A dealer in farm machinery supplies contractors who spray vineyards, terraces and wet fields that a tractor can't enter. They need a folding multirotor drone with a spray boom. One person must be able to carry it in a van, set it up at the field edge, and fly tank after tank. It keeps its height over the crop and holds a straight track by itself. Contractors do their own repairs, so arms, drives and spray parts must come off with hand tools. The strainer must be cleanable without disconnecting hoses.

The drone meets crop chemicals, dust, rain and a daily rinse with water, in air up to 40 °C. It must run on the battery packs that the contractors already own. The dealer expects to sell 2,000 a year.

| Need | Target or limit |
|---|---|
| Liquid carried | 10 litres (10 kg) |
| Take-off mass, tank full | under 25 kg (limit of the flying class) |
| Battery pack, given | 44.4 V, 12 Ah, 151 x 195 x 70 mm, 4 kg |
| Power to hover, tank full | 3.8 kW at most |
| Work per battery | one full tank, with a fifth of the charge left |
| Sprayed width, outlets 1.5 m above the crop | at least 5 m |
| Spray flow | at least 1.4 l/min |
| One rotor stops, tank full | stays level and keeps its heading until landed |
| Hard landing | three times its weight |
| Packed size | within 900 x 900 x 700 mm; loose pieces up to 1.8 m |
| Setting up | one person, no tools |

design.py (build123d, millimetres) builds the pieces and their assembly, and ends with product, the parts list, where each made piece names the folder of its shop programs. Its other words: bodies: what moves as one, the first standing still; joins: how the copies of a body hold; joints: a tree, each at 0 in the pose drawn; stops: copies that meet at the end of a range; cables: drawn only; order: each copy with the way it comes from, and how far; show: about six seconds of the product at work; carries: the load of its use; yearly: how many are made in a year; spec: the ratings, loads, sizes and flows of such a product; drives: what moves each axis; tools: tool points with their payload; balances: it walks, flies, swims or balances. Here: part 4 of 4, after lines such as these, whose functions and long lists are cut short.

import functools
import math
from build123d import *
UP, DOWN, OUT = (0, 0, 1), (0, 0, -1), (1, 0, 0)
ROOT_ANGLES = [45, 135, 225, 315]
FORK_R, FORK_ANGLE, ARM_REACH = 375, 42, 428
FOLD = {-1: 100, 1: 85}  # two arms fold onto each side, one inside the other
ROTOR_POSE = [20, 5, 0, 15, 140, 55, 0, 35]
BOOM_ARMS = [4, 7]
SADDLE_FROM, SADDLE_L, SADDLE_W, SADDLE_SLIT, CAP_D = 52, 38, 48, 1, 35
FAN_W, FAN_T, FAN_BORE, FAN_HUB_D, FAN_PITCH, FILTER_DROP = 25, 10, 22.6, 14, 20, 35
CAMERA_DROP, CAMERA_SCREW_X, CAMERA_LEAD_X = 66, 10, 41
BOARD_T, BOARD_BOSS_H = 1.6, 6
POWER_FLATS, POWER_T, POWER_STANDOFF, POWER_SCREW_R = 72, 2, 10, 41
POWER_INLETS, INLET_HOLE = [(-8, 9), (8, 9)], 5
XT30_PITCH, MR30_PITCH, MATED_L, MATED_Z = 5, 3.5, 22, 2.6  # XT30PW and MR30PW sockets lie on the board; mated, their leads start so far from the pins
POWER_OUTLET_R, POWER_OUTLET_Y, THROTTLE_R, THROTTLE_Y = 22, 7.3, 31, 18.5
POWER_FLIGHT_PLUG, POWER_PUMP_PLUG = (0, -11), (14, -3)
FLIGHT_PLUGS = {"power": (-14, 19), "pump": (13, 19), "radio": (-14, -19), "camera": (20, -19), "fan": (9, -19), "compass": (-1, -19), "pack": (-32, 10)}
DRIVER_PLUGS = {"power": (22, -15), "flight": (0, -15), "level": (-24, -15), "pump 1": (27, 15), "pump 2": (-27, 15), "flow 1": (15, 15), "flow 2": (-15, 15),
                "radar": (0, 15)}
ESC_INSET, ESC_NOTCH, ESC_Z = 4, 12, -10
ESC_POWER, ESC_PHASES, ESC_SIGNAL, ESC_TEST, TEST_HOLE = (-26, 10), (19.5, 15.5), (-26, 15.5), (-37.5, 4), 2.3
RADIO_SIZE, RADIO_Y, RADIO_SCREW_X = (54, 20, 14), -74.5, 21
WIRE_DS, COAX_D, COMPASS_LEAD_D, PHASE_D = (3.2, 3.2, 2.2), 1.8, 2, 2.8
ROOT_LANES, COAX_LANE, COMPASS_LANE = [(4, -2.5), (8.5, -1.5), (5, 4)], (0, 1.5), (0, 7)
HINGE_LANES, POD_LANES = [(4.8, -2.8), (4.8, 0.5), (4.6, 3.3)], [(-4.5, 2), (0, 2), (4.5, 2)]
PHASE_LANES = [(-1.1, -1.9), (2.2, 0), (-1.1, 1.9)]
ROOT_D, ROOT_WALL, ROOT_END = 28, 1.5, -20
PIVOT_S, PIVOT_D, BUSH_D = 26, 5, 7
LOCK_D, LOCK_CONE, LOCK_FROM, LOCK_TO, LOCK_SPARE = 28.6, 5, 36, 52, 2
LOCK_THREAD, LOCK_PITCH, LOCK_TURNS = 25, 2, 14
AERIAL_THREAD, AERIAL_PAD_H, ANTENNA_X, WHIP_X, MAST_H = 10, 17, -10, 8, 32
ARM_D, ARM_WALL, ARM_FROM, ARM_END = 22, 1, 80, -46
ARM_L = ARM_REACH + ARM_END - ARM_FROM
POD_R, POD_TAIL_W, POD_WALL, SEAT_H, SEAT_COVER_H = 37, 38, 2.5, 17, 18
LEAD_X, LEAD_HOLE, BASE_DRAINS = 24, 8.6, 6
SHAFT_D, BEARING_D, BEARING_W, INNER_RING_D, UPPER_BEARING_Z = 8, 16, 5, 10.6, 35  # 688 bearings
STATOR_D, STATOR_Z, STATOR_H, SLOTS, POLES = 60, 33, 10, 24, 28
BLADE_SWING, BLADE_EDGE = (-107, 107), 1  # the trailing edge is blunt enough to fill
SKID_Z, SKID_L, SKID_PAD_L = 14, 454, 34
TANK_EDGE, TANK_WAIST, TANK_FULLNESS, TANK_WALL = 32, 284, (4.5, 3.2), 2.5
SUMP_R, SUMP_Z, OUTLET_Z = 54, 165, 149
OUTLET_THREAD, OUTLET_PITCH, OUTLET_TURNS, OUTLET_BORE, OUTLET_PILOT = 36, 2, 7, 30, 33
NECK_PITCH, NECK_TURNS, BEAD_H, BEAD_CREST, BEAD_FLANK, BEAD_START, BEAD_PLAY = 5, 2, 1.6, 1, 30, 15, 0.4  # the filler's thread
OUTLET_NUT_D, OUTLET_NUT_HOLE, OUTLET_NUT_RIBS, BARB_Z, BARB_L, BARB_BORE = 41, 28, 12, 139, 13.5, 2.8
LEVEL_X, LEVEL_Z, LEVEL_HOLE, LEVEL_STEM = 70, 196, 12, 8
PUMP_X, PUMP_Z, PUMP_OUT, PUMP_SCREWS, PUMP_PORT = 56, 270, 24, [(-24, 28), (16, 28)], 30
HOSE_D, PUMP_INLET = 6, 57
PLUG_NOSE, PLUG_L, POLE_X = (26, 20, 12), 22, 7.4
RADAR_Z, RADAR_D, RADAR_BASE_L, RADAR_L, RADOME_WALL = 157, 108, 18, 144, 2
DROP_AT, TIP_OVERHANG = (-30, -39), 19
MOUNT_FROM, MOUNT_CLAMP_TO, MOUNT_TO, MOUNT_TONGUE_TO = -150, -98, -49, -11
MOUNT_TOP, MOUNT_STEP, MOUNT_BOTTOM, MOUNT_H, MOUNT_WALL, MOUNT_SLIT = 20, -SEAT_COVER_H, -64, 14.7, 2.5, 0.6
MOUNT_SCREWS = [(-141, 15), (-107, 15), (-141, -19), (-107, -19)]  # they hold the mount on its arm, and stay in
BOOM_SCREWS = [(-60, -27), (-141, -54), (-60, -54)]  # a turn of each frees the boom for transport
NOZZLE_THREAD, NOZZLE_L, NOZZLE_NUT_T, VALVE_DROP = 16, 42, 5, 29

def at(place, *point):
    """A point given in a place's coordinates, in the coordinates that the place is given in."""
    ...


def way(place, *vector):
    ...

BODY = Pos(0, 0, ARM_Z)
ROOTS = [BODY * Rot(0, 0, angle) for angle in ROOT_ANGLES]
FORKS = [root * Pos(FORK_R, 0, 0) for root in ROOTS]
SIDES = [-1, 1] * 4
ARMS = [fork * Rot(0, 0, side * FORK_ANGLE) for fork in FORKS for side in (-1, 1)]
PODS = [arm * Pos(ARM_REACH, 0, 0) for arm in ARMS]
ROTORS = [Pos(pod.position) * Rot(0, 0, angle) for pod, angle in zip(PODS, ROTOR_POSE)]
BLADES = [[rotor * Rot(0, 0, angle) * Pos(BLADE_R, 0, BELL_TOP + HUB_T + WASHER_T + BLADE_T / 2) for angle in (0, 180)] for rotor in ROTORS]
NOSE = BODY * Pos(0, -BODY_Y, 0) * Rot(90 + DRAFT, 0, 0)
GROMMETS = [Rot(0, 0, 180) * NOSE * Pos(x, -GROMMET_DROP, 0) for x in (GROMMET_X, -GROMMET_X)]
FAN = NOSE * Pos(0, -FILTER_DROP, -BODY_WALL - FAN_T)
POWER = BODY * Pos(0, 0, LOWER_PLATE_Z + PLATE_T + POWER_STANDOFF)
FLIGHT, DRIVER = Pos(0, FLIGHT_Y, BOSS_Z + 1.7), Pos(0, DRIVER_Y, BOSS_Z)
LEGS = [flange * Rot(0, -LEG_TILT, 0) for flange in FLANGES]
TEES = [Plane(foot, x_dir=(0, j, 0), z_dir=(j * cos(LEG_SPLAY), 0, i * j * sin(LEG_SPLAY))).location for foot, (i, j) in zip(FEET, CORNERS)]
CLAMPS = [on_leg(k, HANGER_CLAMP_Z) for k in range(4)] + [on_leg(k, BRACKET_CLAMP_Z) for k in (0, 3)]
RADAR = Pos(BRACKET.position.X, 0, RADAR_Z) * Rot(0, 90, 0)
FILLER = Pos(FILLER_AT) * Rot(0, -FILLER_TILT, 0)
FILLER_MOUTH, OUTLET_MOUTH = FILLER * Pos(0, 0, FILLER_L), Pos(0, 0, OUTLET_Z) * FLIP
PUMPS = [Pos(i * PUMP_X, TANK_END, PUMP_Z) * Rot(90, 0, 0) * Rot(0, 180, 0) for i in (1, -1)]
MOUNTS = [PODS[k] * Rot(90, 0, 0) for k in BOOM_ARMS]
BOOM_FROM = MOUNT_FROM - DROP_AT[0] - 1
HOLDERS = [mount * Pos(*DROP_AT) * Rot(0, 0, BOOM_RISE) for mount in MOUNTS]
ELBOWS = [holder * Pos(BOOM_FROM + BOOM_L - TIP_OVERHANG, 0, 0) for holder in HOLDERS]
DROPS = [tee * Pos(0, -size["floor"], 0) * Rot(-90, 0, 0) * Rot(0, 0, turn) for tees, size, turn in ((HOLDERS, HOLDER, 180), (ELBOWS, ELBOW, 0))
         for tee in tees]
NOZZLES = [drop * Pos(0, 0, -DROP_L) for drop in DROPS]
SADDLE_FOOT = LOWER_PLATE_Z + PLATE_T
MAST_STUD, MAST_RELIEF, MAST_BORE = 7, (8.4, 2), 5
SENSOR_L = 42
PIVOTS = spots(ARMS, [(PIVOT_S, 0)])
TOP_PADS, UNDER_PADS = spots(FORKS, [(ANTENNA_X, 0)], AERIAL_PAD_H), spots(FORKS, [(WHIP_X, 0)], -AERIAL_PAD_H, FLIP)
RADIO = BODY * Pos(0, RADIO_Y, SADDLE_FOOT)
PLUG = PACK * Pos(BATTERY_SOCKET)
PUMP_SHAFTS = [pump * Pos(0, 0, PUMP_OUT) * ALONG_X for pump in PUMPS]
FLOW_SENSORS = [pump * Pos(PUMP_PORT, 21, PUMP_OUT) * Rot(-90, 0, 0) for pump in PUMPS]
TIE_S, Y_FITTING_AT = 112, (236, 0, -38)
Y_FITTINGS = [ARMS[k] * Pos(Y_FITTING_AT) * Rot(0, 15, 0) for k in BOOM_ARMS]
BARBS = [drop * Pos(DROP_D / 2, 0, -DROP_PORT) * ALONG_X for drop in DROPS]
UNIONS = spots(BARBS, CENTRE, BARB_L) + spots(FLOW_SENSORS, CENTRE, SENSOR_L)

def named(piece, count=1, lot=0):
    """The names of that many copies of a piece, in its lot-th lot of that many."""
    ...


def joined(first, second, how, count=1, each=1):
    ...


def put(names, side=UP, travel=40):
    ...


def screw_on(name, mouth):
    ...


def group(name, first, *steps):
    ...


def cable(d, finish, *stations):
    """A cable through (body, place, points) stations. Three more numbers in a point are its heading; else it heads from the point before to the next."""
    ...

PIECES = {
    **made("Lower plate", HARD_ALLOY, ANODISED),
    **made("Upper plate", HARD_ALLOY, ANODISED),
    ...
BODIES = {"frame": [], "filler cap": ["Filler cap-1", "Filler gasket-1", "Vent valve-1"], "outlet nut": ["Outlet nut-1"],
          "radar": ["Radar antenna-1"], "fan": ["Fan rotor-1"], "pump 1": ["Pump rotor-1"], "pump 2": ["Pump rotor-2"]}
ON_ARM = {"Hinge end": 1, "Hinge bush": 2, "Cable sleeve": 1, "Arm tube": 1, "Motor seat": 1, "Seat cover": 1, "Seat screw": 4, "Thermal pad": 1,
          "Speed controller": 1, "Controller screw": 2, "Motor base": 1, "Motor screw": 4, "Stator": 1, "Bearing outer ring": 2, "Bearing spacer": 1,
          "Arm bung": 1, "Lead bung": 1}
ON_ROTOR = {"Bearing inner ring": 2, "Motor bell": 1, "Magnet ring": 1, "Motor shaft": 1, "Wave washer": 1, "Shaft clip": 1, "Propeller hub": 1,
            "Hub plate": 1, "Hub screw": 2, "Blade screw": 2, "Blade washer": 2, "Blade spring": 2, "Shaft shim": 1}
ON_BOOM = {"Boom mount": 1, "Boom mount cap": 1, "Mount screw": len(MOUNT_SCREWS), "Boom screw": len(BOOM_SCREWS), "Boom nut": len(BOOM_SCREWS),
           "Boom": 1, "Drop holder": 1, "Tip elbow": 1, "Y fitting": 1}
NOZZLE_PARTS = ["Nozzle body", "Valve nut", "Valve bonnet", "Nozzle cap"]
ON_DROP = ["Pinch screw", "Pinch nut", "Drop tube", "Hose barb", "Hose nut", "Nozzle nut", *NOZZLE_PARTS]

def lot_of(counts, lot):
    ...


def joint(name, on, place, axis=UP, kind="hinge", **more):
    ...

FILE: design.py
JOINTS = [joint("filler cap", "frame", FILLER_MOUTH, kind="screw", pitch=NECK_PITCH, range=[0, 360 * NECK_TURNS], comes_out=True),
          joint("outlet nut", "frame", OUTLET_MOUTH, kind="screw", pitch=OUTLET_PITCH, range=[0, 360 * OUTLET_TURNS], comes_out=True),
          joint("radar", "frame", RADAR), joint("fan", "frame", FAN), *[joint(f"pump {n}", "frame", shaft) for n, shaft in enumerate(PUMP_SHAFTS, 1)]]
DRIVES = [{"joint": "radar", "by": ["Radar motor-1", "Radar antenna-1"], "rated": 0.02, "peak": 0.05, "speed": 5400},
          {"joint": "fan", "by": ["Fan-1", "Fan rotor-1"], "rated": 0.0002, "peak": 0.0004, "speed": 60000},
          *[{"joint": f"pump {n}", "by": [f"Pump-{n}", f"Pump rotor-{n}"], "rated": 0.03, "peak": 0.06, "speed": 27000} for n in (1, 2)]]
STOPS = []


def parked(k):
    """Rotor k turned across its arm, with both blades folded back along the arm."""
    across = (ROOT_ANGLES[k // 2] + SIDES[k] * FORK_ANGLE + 100 - ROTOR_POSE[k]) * -SIDES[k] % 360
    return {f"rotor {k + 1}": across, f"blade {k + 1}a": 90, f"blade {k + 1}b": -90}


for k, side in enumerate(SIDES):
    n, hand = k + 1, ("Anticlockwise blade", "Clockwise blade")[k % 2]
    arm, lock, rotor = f"arm {n}", f"lock {n}", f"rotor {n}"
    BODIES[arm] = lot_of(ON_ARM, k) + named(("Rear lens", "Front lens")[k // 4], 1, k % 4)
    BODIES[lock] = named("Lock sleeve", 1, k)
    BODIES[rotor] = lot_of(ON_ROTOR, k) + named("Blade washer", 2, k + 8)
    JOINTS += [joint(arm, "frame", PIVOTS[k], (0, 0, side), range=[0, FOLD[side]], after={lock: 360 * LOCK_TURNS, **parked(k), **parked((k + side) % 8)},
                     holds_by=[f"Lock sleeve-{n}", f"Upper fork-{k // 2 + 1}"]),
               joint(lock, arm, ARMS[k] * Pos(LOCK_TO, 0, 0), OUT, "screw", pitch=LOCK_PITCH, range=[0, 360 * LOCK_TURNS], comes_out=True),
               joint(rotor, arm, PODS[k] * Pos(0, 0, UPPER_BEARING_Z), (0, 0, -side))]
    DRIVES.append({"joint": rotor, "by": [f"Stator-{n}", f"Magnet ring-{n}"], "rated": 0.8, "peak": 1.3, "speed": 29400})
    STOPS += [{"joint": arm, "at": angle, "between": [f"Hinge end-{n}", f"Upper fork-{k // 2 + 1}"]} for angle in (0, FOLD[side])]
    for name, washer, letter, place in zip(named(hand, 2, k // 2), named("Blade washer", 2, k + 8), "ab", BLADES[k]):
        BODIES[f"blade {n}{letter}"] = [name]
        JOINTS.append(joint(f"blade {n}{letter}", rotor, place, range=list(BLADE_SWING), holds_by=[washer, name]))  # spinning swings the blades out
for b, k in enumerate(BOOM_ARMS):
    BODIES[f"arm {k + 1}"] += lot_of(ON_BOOM, b) + [f"{piece}-{b + n}" for piece in ON_DROP for n in (1, 3)]
for n, ties in ((1, ["Arm tie-1"]), (4, ["Arm tie-2"]), (5, named("Hose tie", 2)), (8, ["Hose tie-3"])):
    BODIES[f"arm {n}"] += ties

JOINS = [
    *joined("Root dowel", "Root saddle", "press", 4),
    *joined("Shear pin", "Root saddle", "press", 4, 2),
    *joined("Shear pin", "Lower plate", "press", 1, 8),
    *joined("Shear pin", "Upper plate", "press", 1, 8),
    *joined("Root bung", "Root tube", "press", 4),
    *joined("Hatch gasket", "Hatch", "glue"),
    # The soft sheet flows into a groove in the clinch nuts' shanks
    *joined("Clinch nut", "Tank hanger", "press", 2, 4),
    *[[nut, "Radar bracket-1", "press"] for nut in named("Clinch nut", 4, 2)],
    *joined("Lower fork", "Root tube", "glue", 4),
    *joined("Upper fork", "Root tube", "glue", 4),
    *joined("Fork dowel", "Lower fork", "press", 4),
    *joined("Diamond pin", "Lower fork", "press", 4),
    *joined("Fold bumper", "Upper fork", "glue", 4, 2),
    *[[bumper, f"Lower fork-{k // 2 + 1}", "glue"] for k, bumper in enumerate(named("Fold bumper", 8, 1))],
    *joined("Hinge end", "Arm tube", "glue", 8),
    *joined("Arm bung", "Arm tube", "press", 8),
    *joined("Lead bung", "Motor seat", "press", 8),
    *joined("Hinge bush", "Hinge end", "press", 8, 2),
    *joined("Cable sleeve", "Hinge end", "press", 8),
    *joined("Rear lens", "Motor seat", "glue", 4),
    *[[f"Front lens-{n}", f"Motor seat-{n + 4}", "glue"] for n in range(1, 5)],
    *joined("Thermal pad", "Seat cover", "glue", 8),  # it sticks by its own tack
    *joined("Stator", "Motor base", "glue", 8),
    *joined("Bearing outer ring", "Motor base", "press", 8, 2),
    *joined("Bearing inner ring", "Motor shaft", "press", 8, 2),  # a push fit, along which the wave washer preloads the bearings
    *joined("Magnet ring", "Motor bell", "glue", 8),
    *joined("Motor shaft", "Motor bell", "press", 8),
    *joined("Leg", "Leg socket", "glue", 4),
    *joined("Leg pin", "Leg socket", "press", 4),
    *joined("Leg", "Skid tee", "glue", 4),
    *[[f"Skid tee-{n}", f"Skid-{skid}", "glue"] for n, skid in enumerate((1, 2, 2, 1), 1)],
    *[[f"Skid pad-{n}", f"Skid-{skid}", "press"] for n, skid in enumerate((1, 2, 2, 1), 1)],
    *joined("Tank insert", "Tank", "press", 1, 8),  # pressed in hot
    *joined("Outlet neck", "Tank", "weld"),
    *joined("Level switch", "Level grommet", "press"),
    *joined("Filler gasket", "Filler cap", "press"),
    *joined("Strainer", "Outlet neck", "press"),
    *joined("Outlet tee", "Strainer", "press"),  # pushed into the rubber by hand; the outlet nut then clamps both
    *joined("Battery plug", "Battery", "press"),  # its sprung contacts hold it, and a hand pulls it out
    *joined("Battery strap", "Battery", "tie"),  # drawn tight by its cam buckle
    *joined("Battery gauge", "Battery", "glue"),  # a window of the pack as sold
    *joined("Radome", "Radar base", "glue"),
    *joined("Boom mount cap", "Boom", "clamp", 2),
    *[[f"Boom mount cap-{n}", f"Arm tube-{k + 1}", "clamp"] for n, k in enumerate(BOOM_ARMS, 1)],
    *joined("Drop holder", "Boom", "clamp", 2),
    *joined("Tip elbow", "Boom", "clamp", 2),
    *joined("Drop tube", "Drop holder", "glue", 2),
    *[[f"Drop tube-{n + 2}", f"Tip elbow-{n}", "glue"] for n in (1, 2)],
    *joined("Hose barb", "Drop tube", "glue", 4),
    *[[tie, f"Arm tube-{n}", "tie"] for tie, n in zip(named("Arm tie", 2) + named("Hose tie", 3), (1, 4, 5, 5, 8))],
]

LEFT, RIGHT, FRONT, REAR = (-1, 0, 0), (1, 0, 0), (0, -1, 0), (0, 1, 0)
ORDER = [
    # Centre frame
    {"put": ["Lower plate-1"]}, put(named("Standoff", 4)), put(named("Standoff nut", 4), DOWN),
    put(["Radio-1", "Power board-1"]), put(named("Radio screw", 2) + named("Power board screw", 4)), put(named("Radio nut", 2), DOWN),
    put(named("Root saddle", 4)), put(named("Saddle screw", 16), DOWN), put(named("Root dowel", 4)),
    put(named("Upper post", 4)), put(named("Lower post", 4), DOWN),
    put(named("Root tube", 4)), put(named("Root cap", 4)), put("Upper plate-1"), put(named("Shear pin", 8)), put(named("Root cap screw", 16)),
    *[put(f"Root boot-{n}", way(root, *OUT), 260) for n, root in enumerate(ROOTS, 1)],
    *[put(f"Root bung-{n}", way(root, *OUT)) for n, root in enumerate(ROOTS, 1)],
    # Belly and hatch
    group("intake", "Intake cover-1", put(["Air filter-1", "Camera-1"], way(NOSE, *DOWN)), put(named("Camera screw", 2), way(NOSE, *UP))),
    group("belly", "Belly-1", put(named("Grommet", 2), way(GROMMETS[0], *UP)), put(["Fan-1", "Fan rotor-1"], way(NOSE, 0, 1, 0), 60),
          put(named("Fan screw", 4), way(NOSE, *UP)), {"put": named("Fan nut", 4), "path": [way(NOSE, 0, 0, -8), (0, 0, 60)]}, put("@intake", way(NOSE, *UP)),
          put(named("Intake screw", 2), way(NOSE, *UP)), {"put": named("Intake nut", 2), "path": [way(NOSE, 0, 0, -8), (0, 0, 30)]}),
    group("flight deck", "Flight board-1", put(named("Damper", 4))),
    group("hatch", "Hatch-1", put("Hatch gasket-1"), put("@flight deck"), put(named("Flight board screw", 4)), put("Pump board-1"),
          put(named("Pump board screw", 4))),
    put("@belly", DOWN, 80), {"put": named("Loom tie", 2), "in_place": "tied"}, put("@hatch", DOWN), put(named("Hatch screw", 4), DOWN),
    # Legs, tank, radar and skids
    put(named("Leg socket", 4), DOWN, 60), put(named("Socket screw", 12)),
    *[step for n, leg in enumerate(LEGS, 1) for step in (put(f"Leg-{n}", way(leg, *DOWN)), put(f"Leg pin-{n}", way(leg, 0, (-1) ** n, 0), 24))],
    group("tank", "Tank-1", put(named("Tank insert", 4)), put(named("Tank insert", 4, 1), REAR), put(["Outlet neck-1", "Level grommet-1"], DOWN),
          put(["Level switch-1", "Strainer-1"], DOWN), put("Outlet tee-1", DOWN), put("Outlet nut-1", DOWN),
          put(named("Tank hanger", 2), UP, 60), *[{"put": named("Clinch nut", 2, k), "path": [way(CLAMPS[k], 0, 0, -12), (0, 0, 50)]} for k in range(4)],
          put("Battery seat-1", UP, 60), put(named("Tank screw", 4), UP, 80),
          *[put([f"Pump-{n}", f"Pump rotor-{n}"], REAR) for n in (1, 2)], put(named("Pump screw", 4), REAR, 70), put(named("Flow sensor", 2))),
    put("@tank", DOWN, 440), *[put(names, way(CLAMPS[k], *UP), 20) for k in range(4) for names in (named("Leg clamp", 1, k), named("Clamp screw", 2, k))],
    group("radar", "Radar bracket-1", put(named("Clinch nut", 4, 2), way(CLAMPS[4], *DOWN)), put("Radar base-1", RIGHT),
          put(["Radar motor-1", "Radar antenna-1"], RIGHT), put(named("Radar screw", 4), LEFT), put("Radome-1", RIGHT, 130)),
    put("@radar", DOWN, 220), put(["Leg clamp-5", "Leg clamp-6"], way(CLAMPS[4], *UP)), put(named("Clamp screw", 4, 2), way(CLAMPS[4], *UP)),
    *[put(f"Skid tee-{n}", way(tee, *DOWN)) for n, tee in enumerate(TEES, 1)], put(named("Skid", 2), REAR, SKID_L),
    *[put(names, way(tee, *UP)) for k, tee in enumerate(TEES) for names in (named("Skid tee cap", 1, k), named("Tee screw", 2, k))],
    put(named("Skid pad", 2), REAR), put(named("Skid pad", 2, 1), FRONT),
    # Forks, arms, motors and booms; each arm's harness is drawn through, with its plugs on, before the hinge pin goes in
    put(named("Lower fork", 4), DOWN), put(named("Fork dowel", 4) + named("Diamond pin", 4) + named("Fold bumper", 8, 1)),
]
for n, arm in enumerate(ARMS, 1):
    ORDER += [group(f"arm {n}", f"Hinge end-{n}", put(f"Cable sleeve-{n}", way(arm, *LEFT)), put(f"Hinge bush-{2 * n - 1}"), put(f"Hinge bush-{2 * n}", DOWN),
                    put(f"Arm tube-{n}", way(arm, *OUT)), put(f"Arm bung-{n}", way(arm, *OUT))),
              put(f"@arm {n}")]
for k in range(4):
    ORDER += [group(f"fork {k + 1}", f"Upper fork-{k + 1}", put(named("Fold bumper", 2, k), DOWN)), put(f"@fork {k + 1}")]
ORDER += [put(named("Hinge pin", 8)), put(named("Fork screw", 12)), put(named("Hinge nut", 8), DOWN)]
for k, arm in enumerate(ARMS):
    n = k + 1
    upper, lower = [[f"Bearing outer ring-{b}", f"Bearing inner ring-{b}"] for b in (2 * n - 1, 2 * n)]
    ORDER += [
        put(f"Lock sleeve-{n}", way(arm, *OUT), ARM_L + 50),
        group(f"bell {n}", f"Motor bell-{n}", put(f"Motor shaft-{n}"), put(f"Magnet ring-{n}", DOWN)),
        # The shaft goes in while a tube backs the upper bearing's inner ring; the lower bearing follows, under a punch that bears on both its rings.
        group(f"motor {n}", f"Motor base-{n}", put(upper, DOWN), put(f"Stator-{n}"), put(f"Wave washer-{n}"), put(f"@bell {n}"),
              put(f"Bearing spacer-{n}", DOWN), put(lower, DOWN), put(f"Shaft shim-{n}", DOWN), put(f"Shaft clip-{n}", way(ROTORS[k], -1, 0, 0)),
              put(f"Motor seat-{n}", DOWN), put([*named("Motor screw", 4, k), f"Lead bung-{n}"], DOWN), put(named(("Rear lens", "Front lens")[k // 4], 1, k % 4), DOWN)),
        group(f"controller {n}", f"Seat cover-{n}", put(f"Thermal pad-{n}"), put(f"Speed controller-{n}"), put(named("Controller screw", 2, k))),
        put(f"@motor {n}"), put(f"@controller {n}", DOWN)]
ORDER.append(put(named("Seat screw", 32), DOWN))
for b, (mount, holder) in enumerate(zip(MOUNTS, HOLDERS)):
    n, front, back = b + 1, way(mount, *UP), way(mount, *DOWN)
    ORDER += [group(f"boom {n}", f"Boom-{n}", put(f"Drop holder-{n}", way(holder, -1, 0, 0), 150), put(f"Tip elbow-{n}", way(holder, *OUT), 70),
                    put([f"Pinch screw-{n}", f"Pinch screw-{n + 2}"], front), put([f"Pinch nut-{n}", f"Pinch nut-{n + 2}"], back)),
              put(f"Boom mount-{n}", back), put(f"@boom {n}", front, 60), put(f"Boom mount cap-{n}", front),
              put(named("Mount screw", len(MOUNT_SCREWS), b), front), put(named("Boom nut", len(BOOM_SCREWS), b), back),
              put(named("Boom screw", len(BOOM_SCREWS), b), front)]
for n, drop in enumerate(DROPS, 1):
    ORDER += [put(f"Drop tube-{n}", way(drop, *DOWN)), put(f"Hose barb-{n}", way(drop, *OUT), 6),
              group(f"nozzle {n}", f"Nozzle nut-{n}", put([f"{piece}-{n}" for piece in NOZZLE_PARTS], way(drop, *DOWN))), put(f"@nozzle {n}", way(drop, *DOWN))]
ORDER += [
    *[put(f"Hose nut-{n}", way(place, *UP), 15) for n, place in enumerate(UNIONS, 1)],
    put(named("Y fitting", 2), DOWN), {"put": named("Hose tie", 3) + named("Arm tie", 2), "in_place": "tied"},
    # Aerials, cover, propellers, filler cap and battery
    put(["Antenna mast-1", *named("Blanking plug", 2)]), put(["Satellite antenna-1", "Compass antenna-1"]),
    put(["Breather-1", "Blanking plug-3", *named("Whip aerial", 2)], DOWN),
    put(named("Side seal", 2) + named("End seal", 2)), put("Top cover-1"), put(named("Cover screw", 4)),
    put(named("Propeller hub", 8)), put(named("Blade washer", 16)), put(named("Anticlockwise blade", 8) + named("Clockwise blade", 8)),
    put(named("Blade washer", 16, 1)), put(named("Blade spring", 16)), put(named("Hub plate", 8)), put(named("Blade screw", 16)), put(named("Hub screw", 16)),
    group("cap", "Filler cap-1", put("Filler gasket-1", way(FILLER, *DOWN)), put("Vent valve-1", way(FILLER, *UP))), screw_on("@cap", FILLER_MOUTH),
    put(["Battery-1", "Battery gauge-1"], REAR, 300), {"put": ["Battery strap-1"], "in_place": "threaded"},
    put(["Battery plug-1", *named("Plug contact", 2)], REAR),
]

WORLD, RED, LEAD, SIGNAL, HOSE = Location(), "red rubber", "black rubber", "grey rubber", "#dcdfdd plastic"
# Hoses are drawn from the tips of the barbs that they are pushed over, and plugs are left off their leads
# In each pod the supply and the phases lie in a loop, so that the cover can be lowered and unplugged.
CABLES = []
for k, side in enumerate(SIDES):
    arm, root, board_z, esc_z = f"arm {k + 1}", ROOTS[k // 2], SADDLE_FOOT + POWER_STANDOFF + POWER_T, ESC_Z + BOARD_T
    starts = [[(POWER_OUTLET_R + x, side * (POWER_OUTLET_Y + dy), board_z + MATED_Z, *OUT) for x in (0, MATED_L)] for dy in (-XT30_PITCH / 2, XT30_PITCH / 2)]
    starts.append([(THROTTLE_R, side * THROTTLE_Y, board_z, *UP), (THROTTLE_R + 9, side * 10, 6)])
    ends = [[(ESC_POWER[0] + dx - 2, -8, 10, 0.4, -1, 0), (ESC_POWER[0] + dx, ESC_POWER[1] - MATED_L - 7, 2.5, *DOWN),
             *[(ESC_POWER[0] + dx, ESC_POWER[1] - y, esc_z + MATED_Z, *REAR) for y in (MATED_L - 2, 0)]] for dx in (-XT30_PITCH / 2, XT30_PITCH / 2)]
    ends.append([(ESC_SIGNAL[0] - 6, ESC_SIGNAL[1] - 5, 5), (*ESC_SIGNAL, esc_z, *DOWN)])
    for d, finish, start, (y1, z1), (y2, z2), lane, end in zip(WIRE_DS, (RED, LEAD, SIGNAL), starts, ROOT_LANES, HINGE_LANES, POD_LANES, ends):
        CABLES.append(cable(d, finish, ("frame", root, [*start, *[(x, side * y1, z1, *OUT) for x in (SADDLE_FROM + 10, FORK_R + ROOT_END)]]),
                            (arm, ARMS[k], [(s, side * y2, z2, *OUT) for s in (PIVOT_S - 8, PIVOT_S + 8)]),
                            (arm, PODS[k], [*[(x, *lane, *OUT) for x in (ARM_FROM - ARM_REACH, ARM_END + 2)], *end])))
    for n, (u, v) in zip((-1, 0, 1), PHASE_LANES):
        x, y, spread = ESC_PHASES[0] + n * MR30_PITCH, ESC_PHASES[1] - MATED_L, n * PHASE_D
        CABLES.append(cable(PHASE_D, LEAD, (arm, PODS[k], [
            *[(x, y + run, esc_z + MATED_Z, *FRONT) for run in (MATED_L, 2)], (8, y - 9 - spread, -1, -1, 0, 0.3), (-3 - spread, y + 1, 3, 0, 1, 0.1),
            (10, 5 + spread, 4, 1, -0.2, 0), *[(LEAD_X + u, v, z, *UP) for z in (SEAT_H - POD_WALL, STATOR_Z - 2.5)]])))
for finish, dx, (x, y) in zip((RED, LEAD), (-POLE_X / 2, POLE_X / 2), POWER_INLETS):
    CABLES.append(cable(7, finish, ("frame", PLUG, [(2 * dx, PLUG_L, 0, *REAR), (2 * dx, 42, 8), (1.5 * dx, 50, 28), (dx, 42, 50), (dx, 20, 58, *FRONT)]),
                        ("frame", GROMMETS[0], [(-dx, 0, z, *DOWN) for z in (8, -10)]),
                        ("frame", POWER, [(x - 9, y + 24, -24), (x - 3, y + 6, -16), (x, y, 0, *UP)])))
for n, (x, stud) in enumerate(((10, UNDER_PADS[0]), (-10, TOP_PADS[1]), (-17, UNDER_PADS[2]), (17, TOP_PADS[3]))):
    rise = [(1.1, 0, z, *UP) for z in (-MAST_STUD, MAST_H - 5)] if n == 3 else [(0, 0, -5, *UP)]
    CABLES.append(cable(COAX_D, LEAD, ("frame", RADIO, [(x, RADIO_SIZE[1] / 2, 10, *REAR), (0.8 * x, 26, 19), (0.7 * x, 44, 26)]),
                        ("frame", ROOTS[n], [(36, 0, 6), *[(s, *COAX_LANE, *OUT) for s in (SADDLE_FROM + 10, FORK_R + ROOT_END)]]), ("frame", stud, rise)))


def plug_in(place, spot):
    """The end of a lead that comes down into a socket on a board."""
    return "frame", place, [(*spot, BOARD_T, *DOWN)]


def plug_out(place, spot):
    return "frame", place, [(*spot, BOARD_T, *UP)]


# The leads to the hatch's boards are 60 longer than drawn, so that it can be lowered and unplugged
CABLES += [
    cable(2.5, SIGNAL, ("frame", POWER, [(*POWER_FLIGHT_PLUG, 0, *DOWN)]), plug_in(FLIGHT, FLIGHT_PLUGS["power"])),
    cable(3, RED, ("frame", POWER, [(*POWER_PUMP_PLUG, 0, *DOWN)]), plug_in(DRIVER, DRIVER_PLUGS["power"])),
    cable(2, SIGNAL, plug_out(FLIGHT, FLIGHT_PLUGS["pump"]), ("frame", FLIGHT, [(7, 26.5, 12)]), plug_in(DRIVER, DRIVER_PLUGS["flight"])),
    cable(2, SIGNAL, ("frame", RADIO, [(15, RADIO_SIZE[1] / 2, 2.5), (15, 47, 2.5, *REAR), (12, 56, -6), (4, 49, -15)]),
          plug_in(FLIGHT, FLIGHT_PLUGS["radio"])),
    cable(2, LEAD, ("frame", NOSE, [(13, -CAMERA_DROP, 7), (32, -CAMERA_DROP, 7, *OUT), (CAMERA_LEAD_X, -56, 7, 0, 1, 0), (CAMERA_LEAD_X, -44, 7, 0, 1, 0),
                                    (CAMERA_LEAD_X, -FILTER_DROP, -1, *DOWN)]),
          ("frame", FLIGHT, [(24, -28, 13)]), plug_in(FLIGHT, FLIGHT_PLUGS["camera"])),
    cable(2, RED, ("frame", FAN, [(FAN_BORE / 2, 0, 0, *DOWN)]), ("frame", FLIGHT, [(10, -27, 12)]), plug_in(FLIGHT, FLIGHT_PLUGS["fan"])),
    cable(2.5, SIGNAL, ("frame", PLUG, [(0, PLUG_L, -5, *REAR), (0, 47, 4), (0, 56, 28), (0, 46, 54), (0, 20, 63, *FRONT)]),
          ("frame", GROMMETS[0], [(0, 5, z, *DOWN) for z in (8, -10)]), ("frame", FLIGHT, [(-33, 50, 18), (-32, 20, 15)]),
          plug_in(FLIGHT, FLIGHT_PLUGS["pack"])),
    cable(COMPASS_LEAD_D, SIGNAL, plug_out(FLIGHT, FLIGHT_PLUGS["compass"]),
          ("frame", BODY, [(4, -27, -30), (8, -20, -19, *UP), (9, -30, -13, *FRONT), (10, -47, -6, *UP)]),
          ("frame", ROOTS[3], [(44, -16, 3), *[(s, *COMPASS_LANE, *OUT) for s in (SADDLE_FROM + 2, FORK_R + ROOT_END)]]),
          ("frame", TOP_PADS[3], [(-1.1, 0, z, *UP) for z in (2 - MAST_STUD, MAST_H - 5)])),
]
# Socket on the pump board, diameter, lane in the loom, the way on from where the loom has passed the battery's track, and its end
for socket, d, (u, v), onward, end in (
        ("pump 1", 3.5, (-4.6, 0), [(112, 152, 360), (122, 176, 294), (116, 182, 275)], at(PUMPS[0], -46, 0, PUMP_OUT + 10)),
        ("pump 2", 3.5, (4.6, 0), [(92, 148, 366), (56, 154, 342), (4, 162, 326), (2, 180, 283)], at(PUMPS[1], -46, 0, PUMP_OUT + 10)),
        ("flow 1", 2.5, (0, -4.6), [(96, 154, 350), (62, 171, 311)], at(FLOW_SENSORS[0], -13, 0, 17)),
        ("flow 2", 2.5, (3, 3.8), [(90, 142, 368), (50, 148, 348), (-24, 158, 332), (-56, 172, 310)], at(FLOW_SENSORS[1], -13, 0, 17)),
        ("level", 2.5, (0, 0), [(102, 100, 398), (104, 40, 392), (134, 8, 362), (149, 6, 300), (142, 5, 232), (116, 3, 200), (92, 0, 193)],
         (LEVEL_X + 8, 0, LEVEL_Z - 3)),
        ("radar", 3.5, (-2.6, 3.8), [(107, 100, 402), (108, 30, 398), (136, -4, 364), (152, -4, 290), (166, -2, 228), (176, 0, 176), (191, 0, RADAR_Z + 1)],
         at(RADAR, 0, 0, 2.5))):
    CABLES.append(cable(d, LEAD, plug_out(DRIVER, DRIVER_PLUGS[socket]),
                        ("frame", GROMMETS[1], [(u, v, -15, *UP), (u, v, 8, *UP), (-32, v, 38 + u, -1, 0, 0), (-70 - v, -38, 44 + u, 0, -1, 0)]),
                        ("frame", WORLD, [*onward, end])))
SUCTION = [(BARB_L, 0, BARB_Z), (60, 0, BARB_Z + 2), (112, 10, 160), (149, 40, 210), (149, 100, 248), (145, 160, 268), (139, 208, 272)]
DELIVERY = [(97, 146, 378), (96, 100, 408), (101, -50, 414), (130, -92, 430), (152, -140, 470)]
RISERS = [[(3, 7, 64)], [(-8, 0, 58), (-26, -2, 65), (-50, 6, 67)]]  # the right hose passes under the battery's track
for b, (i, k) in enumerate(zip((-1, 1), BOOM_ARMS)):
    arm, side, pump, sensor, fitting = f"arm {k + 1}", SIDES[k], PUMPS[1 - b], FLOW_SENSORS[1 - b], Y_FITTINGS[b]
    under = -(ARM_D + HOSE_D) / 2 - 0.2
    CABLES += [
        cable(HOSE_D, HOSE, ("frame", WORLD, [(i * x, y, z) for x, y, z in SUCTION]),
              ("frame", pump, [(PUMP_PORT - 14 - 40 * i, 0, 92 + 8 * i), (PUMP_PORT, 0, PUMP_INLET, *DOWN)])),
        cable(HOSE_D, HOSE, ("frame", sensor, [(0, 0, SENSOR_L, *UP), *RISERS[b]]), ("frame", WORLD, [(i * x, y, z) for x, y, z in DELIVERY]),
              ("frame", FORKS[k // 2], [(-120, 0, -20), (-70, 4 * side, -22), (-10, 18 * side, -26)]),
              (arm, ARMS[k], [(50, 8 * side, -26), *[(s, 0, under, *OUT) for s in (TIE_S - 3, TIE_S + 30)]]), (arm, fitting, [(-24, 0, 0, *OUT), (-8, 0, 0)])),
        cable(HOSE_D, HOSE, (arm, fitting, [(8, 0, -6), (22, 0, -6, *OUT)]), (arm, MOUNTS[b], [(MOUNT_FROM + 4, MOUNT_BOTTOM - 7, 0)]),
              (arm, BARBS[b], [(0, 0, 35), (0, 0, BARB_L)])),
        cable(HOSE_D, HOSE, (arm, fitting, [(8, 0, 6), (22, 0, 6, *OUT)]), (arm, HOLDERS[b], [(BOOM_FROM, 0, 0, *OUT)]),
              (arm, ELBOWS[b], [(TIP_OVERHANG + 12, 0, 0, *OUT), (72, -20, 0), (72, -66, 0)]), (arm, BARBS[b + 2], [(0, 0, 24, *DOWN), (0, 0, BARB_L)])),
    ]

PARKED = {name: angle for k in range(8) for name, angle in parked(k).items()}
RUNNING = {drive["joint"]: 1440 + PARKED.get(drive["joint"], 0) for drive in DRIVES}
RELEASED = {**{name: angle for name, angle in PARKED.items() if name not in RUNNING}, **{f"lock {n}": 360 * LOCK_TURNS for n in range(1, 9)}}
INNER, OUTER = [{f"arm {n}": FOLD[side] for n, own in enumerate(SIDES, 1) if own == side} for side in (-1, 1)]
STOWING = [RELEASED, INNER, OUTER]
SHOW = [{"move": RUNNING, "seconds": 3.5, "steady": True},
        *[{"move": move, "seconds": 0.7} for move in STOWING + [dict.fromkeys(move, 0) for move in STOWING[::-1]]]]

# The tank is vented, so it bears only the liquid's head; the pumps raise the hoses and drops to spraying pressure.
TANK_BAR, SPRAY_BAR = 0.03, 3
FLOWS = [{"of": "water", "bar": TANK_BAR, "in": [0, 0, SUMP_Z + 15], "out": [BARB_L - 1, 0, BARB_Z], "bore": 2.5},
         {"of": "water", "bar": SPRAY_BAR, "in": list(at(BARBS[0], 0, 0, BARB_L - 1)), "out": list(at(NOZZLES[0], 0, 0, -NOZZLE_L - 33)), "bore": 2.5}]

product = {
    "name": "Folding eight-rotor crop sprayer with boom",
    "yearly": 2000,
    "pieces": PIECES,
    "bodies": BODIES,
    "joins": JOINS,
    "joints": JOINTS,
    "stops": STOPS,
    "drives": DRIVES,
    "tools": [{"on": "Tank-1", "at": [0, 0, TANK_WAIST], "payload_kg": 10}],
    "balances": True,
    # Rails. 44.4 V: battery, anti-spark plug, two 10 mm2 silicone leads, power board; 86 A hovering, 145 A peak.
    #   The plug's signal lead brings the pack's charge, current, cell voltages and temperature to the flight board, which also measures the rail itself.
    #   Eight branches of 18 A peak, each a pair of 2.5 mm2 wires inside its arm with an XT30 at both ends, feed the speed controllers, which limit at 25 A;
    #   each controller drives its motor through an MR30 plug, lights its lens, and takes its throttle pulses from a lead of its own.
    #   Two fused switches on the pump board drive the pumps (0.45 A each, 0.9 A peak).
    # 12 V, 1.1 A: converter on the pump board; a fused outlet feeds the radar.
    # 5 V, 0.1 A: regulator on the pump board, for the level switch and the two flow and pressure sensors alone.
    # 5 V, 1.3 A: converter on the flight board; processor and radio, and through current-limited switches camera, fan and compass.
    # The pump board's six leads leave by the right grommet. Four coaxial leads join the radio to the aerials on the forks; the compass is on the mast.
    # There are no brakes, encoders or stop button: a stick command stops the motors, and the plug isolates the aircraft.
    "cables": CABLES,
    "order": ORDER,
    "show": SHOW,
    "carries": [{"on": ["Tank-1"], "newtons": 98}],
    "spec": {"grams": 14700, "volts": 44.4, "watts": 3800, "flows": FLOWS, "loads": [{"in": "Tank-1", "bar": TANK_BAR}]},
}
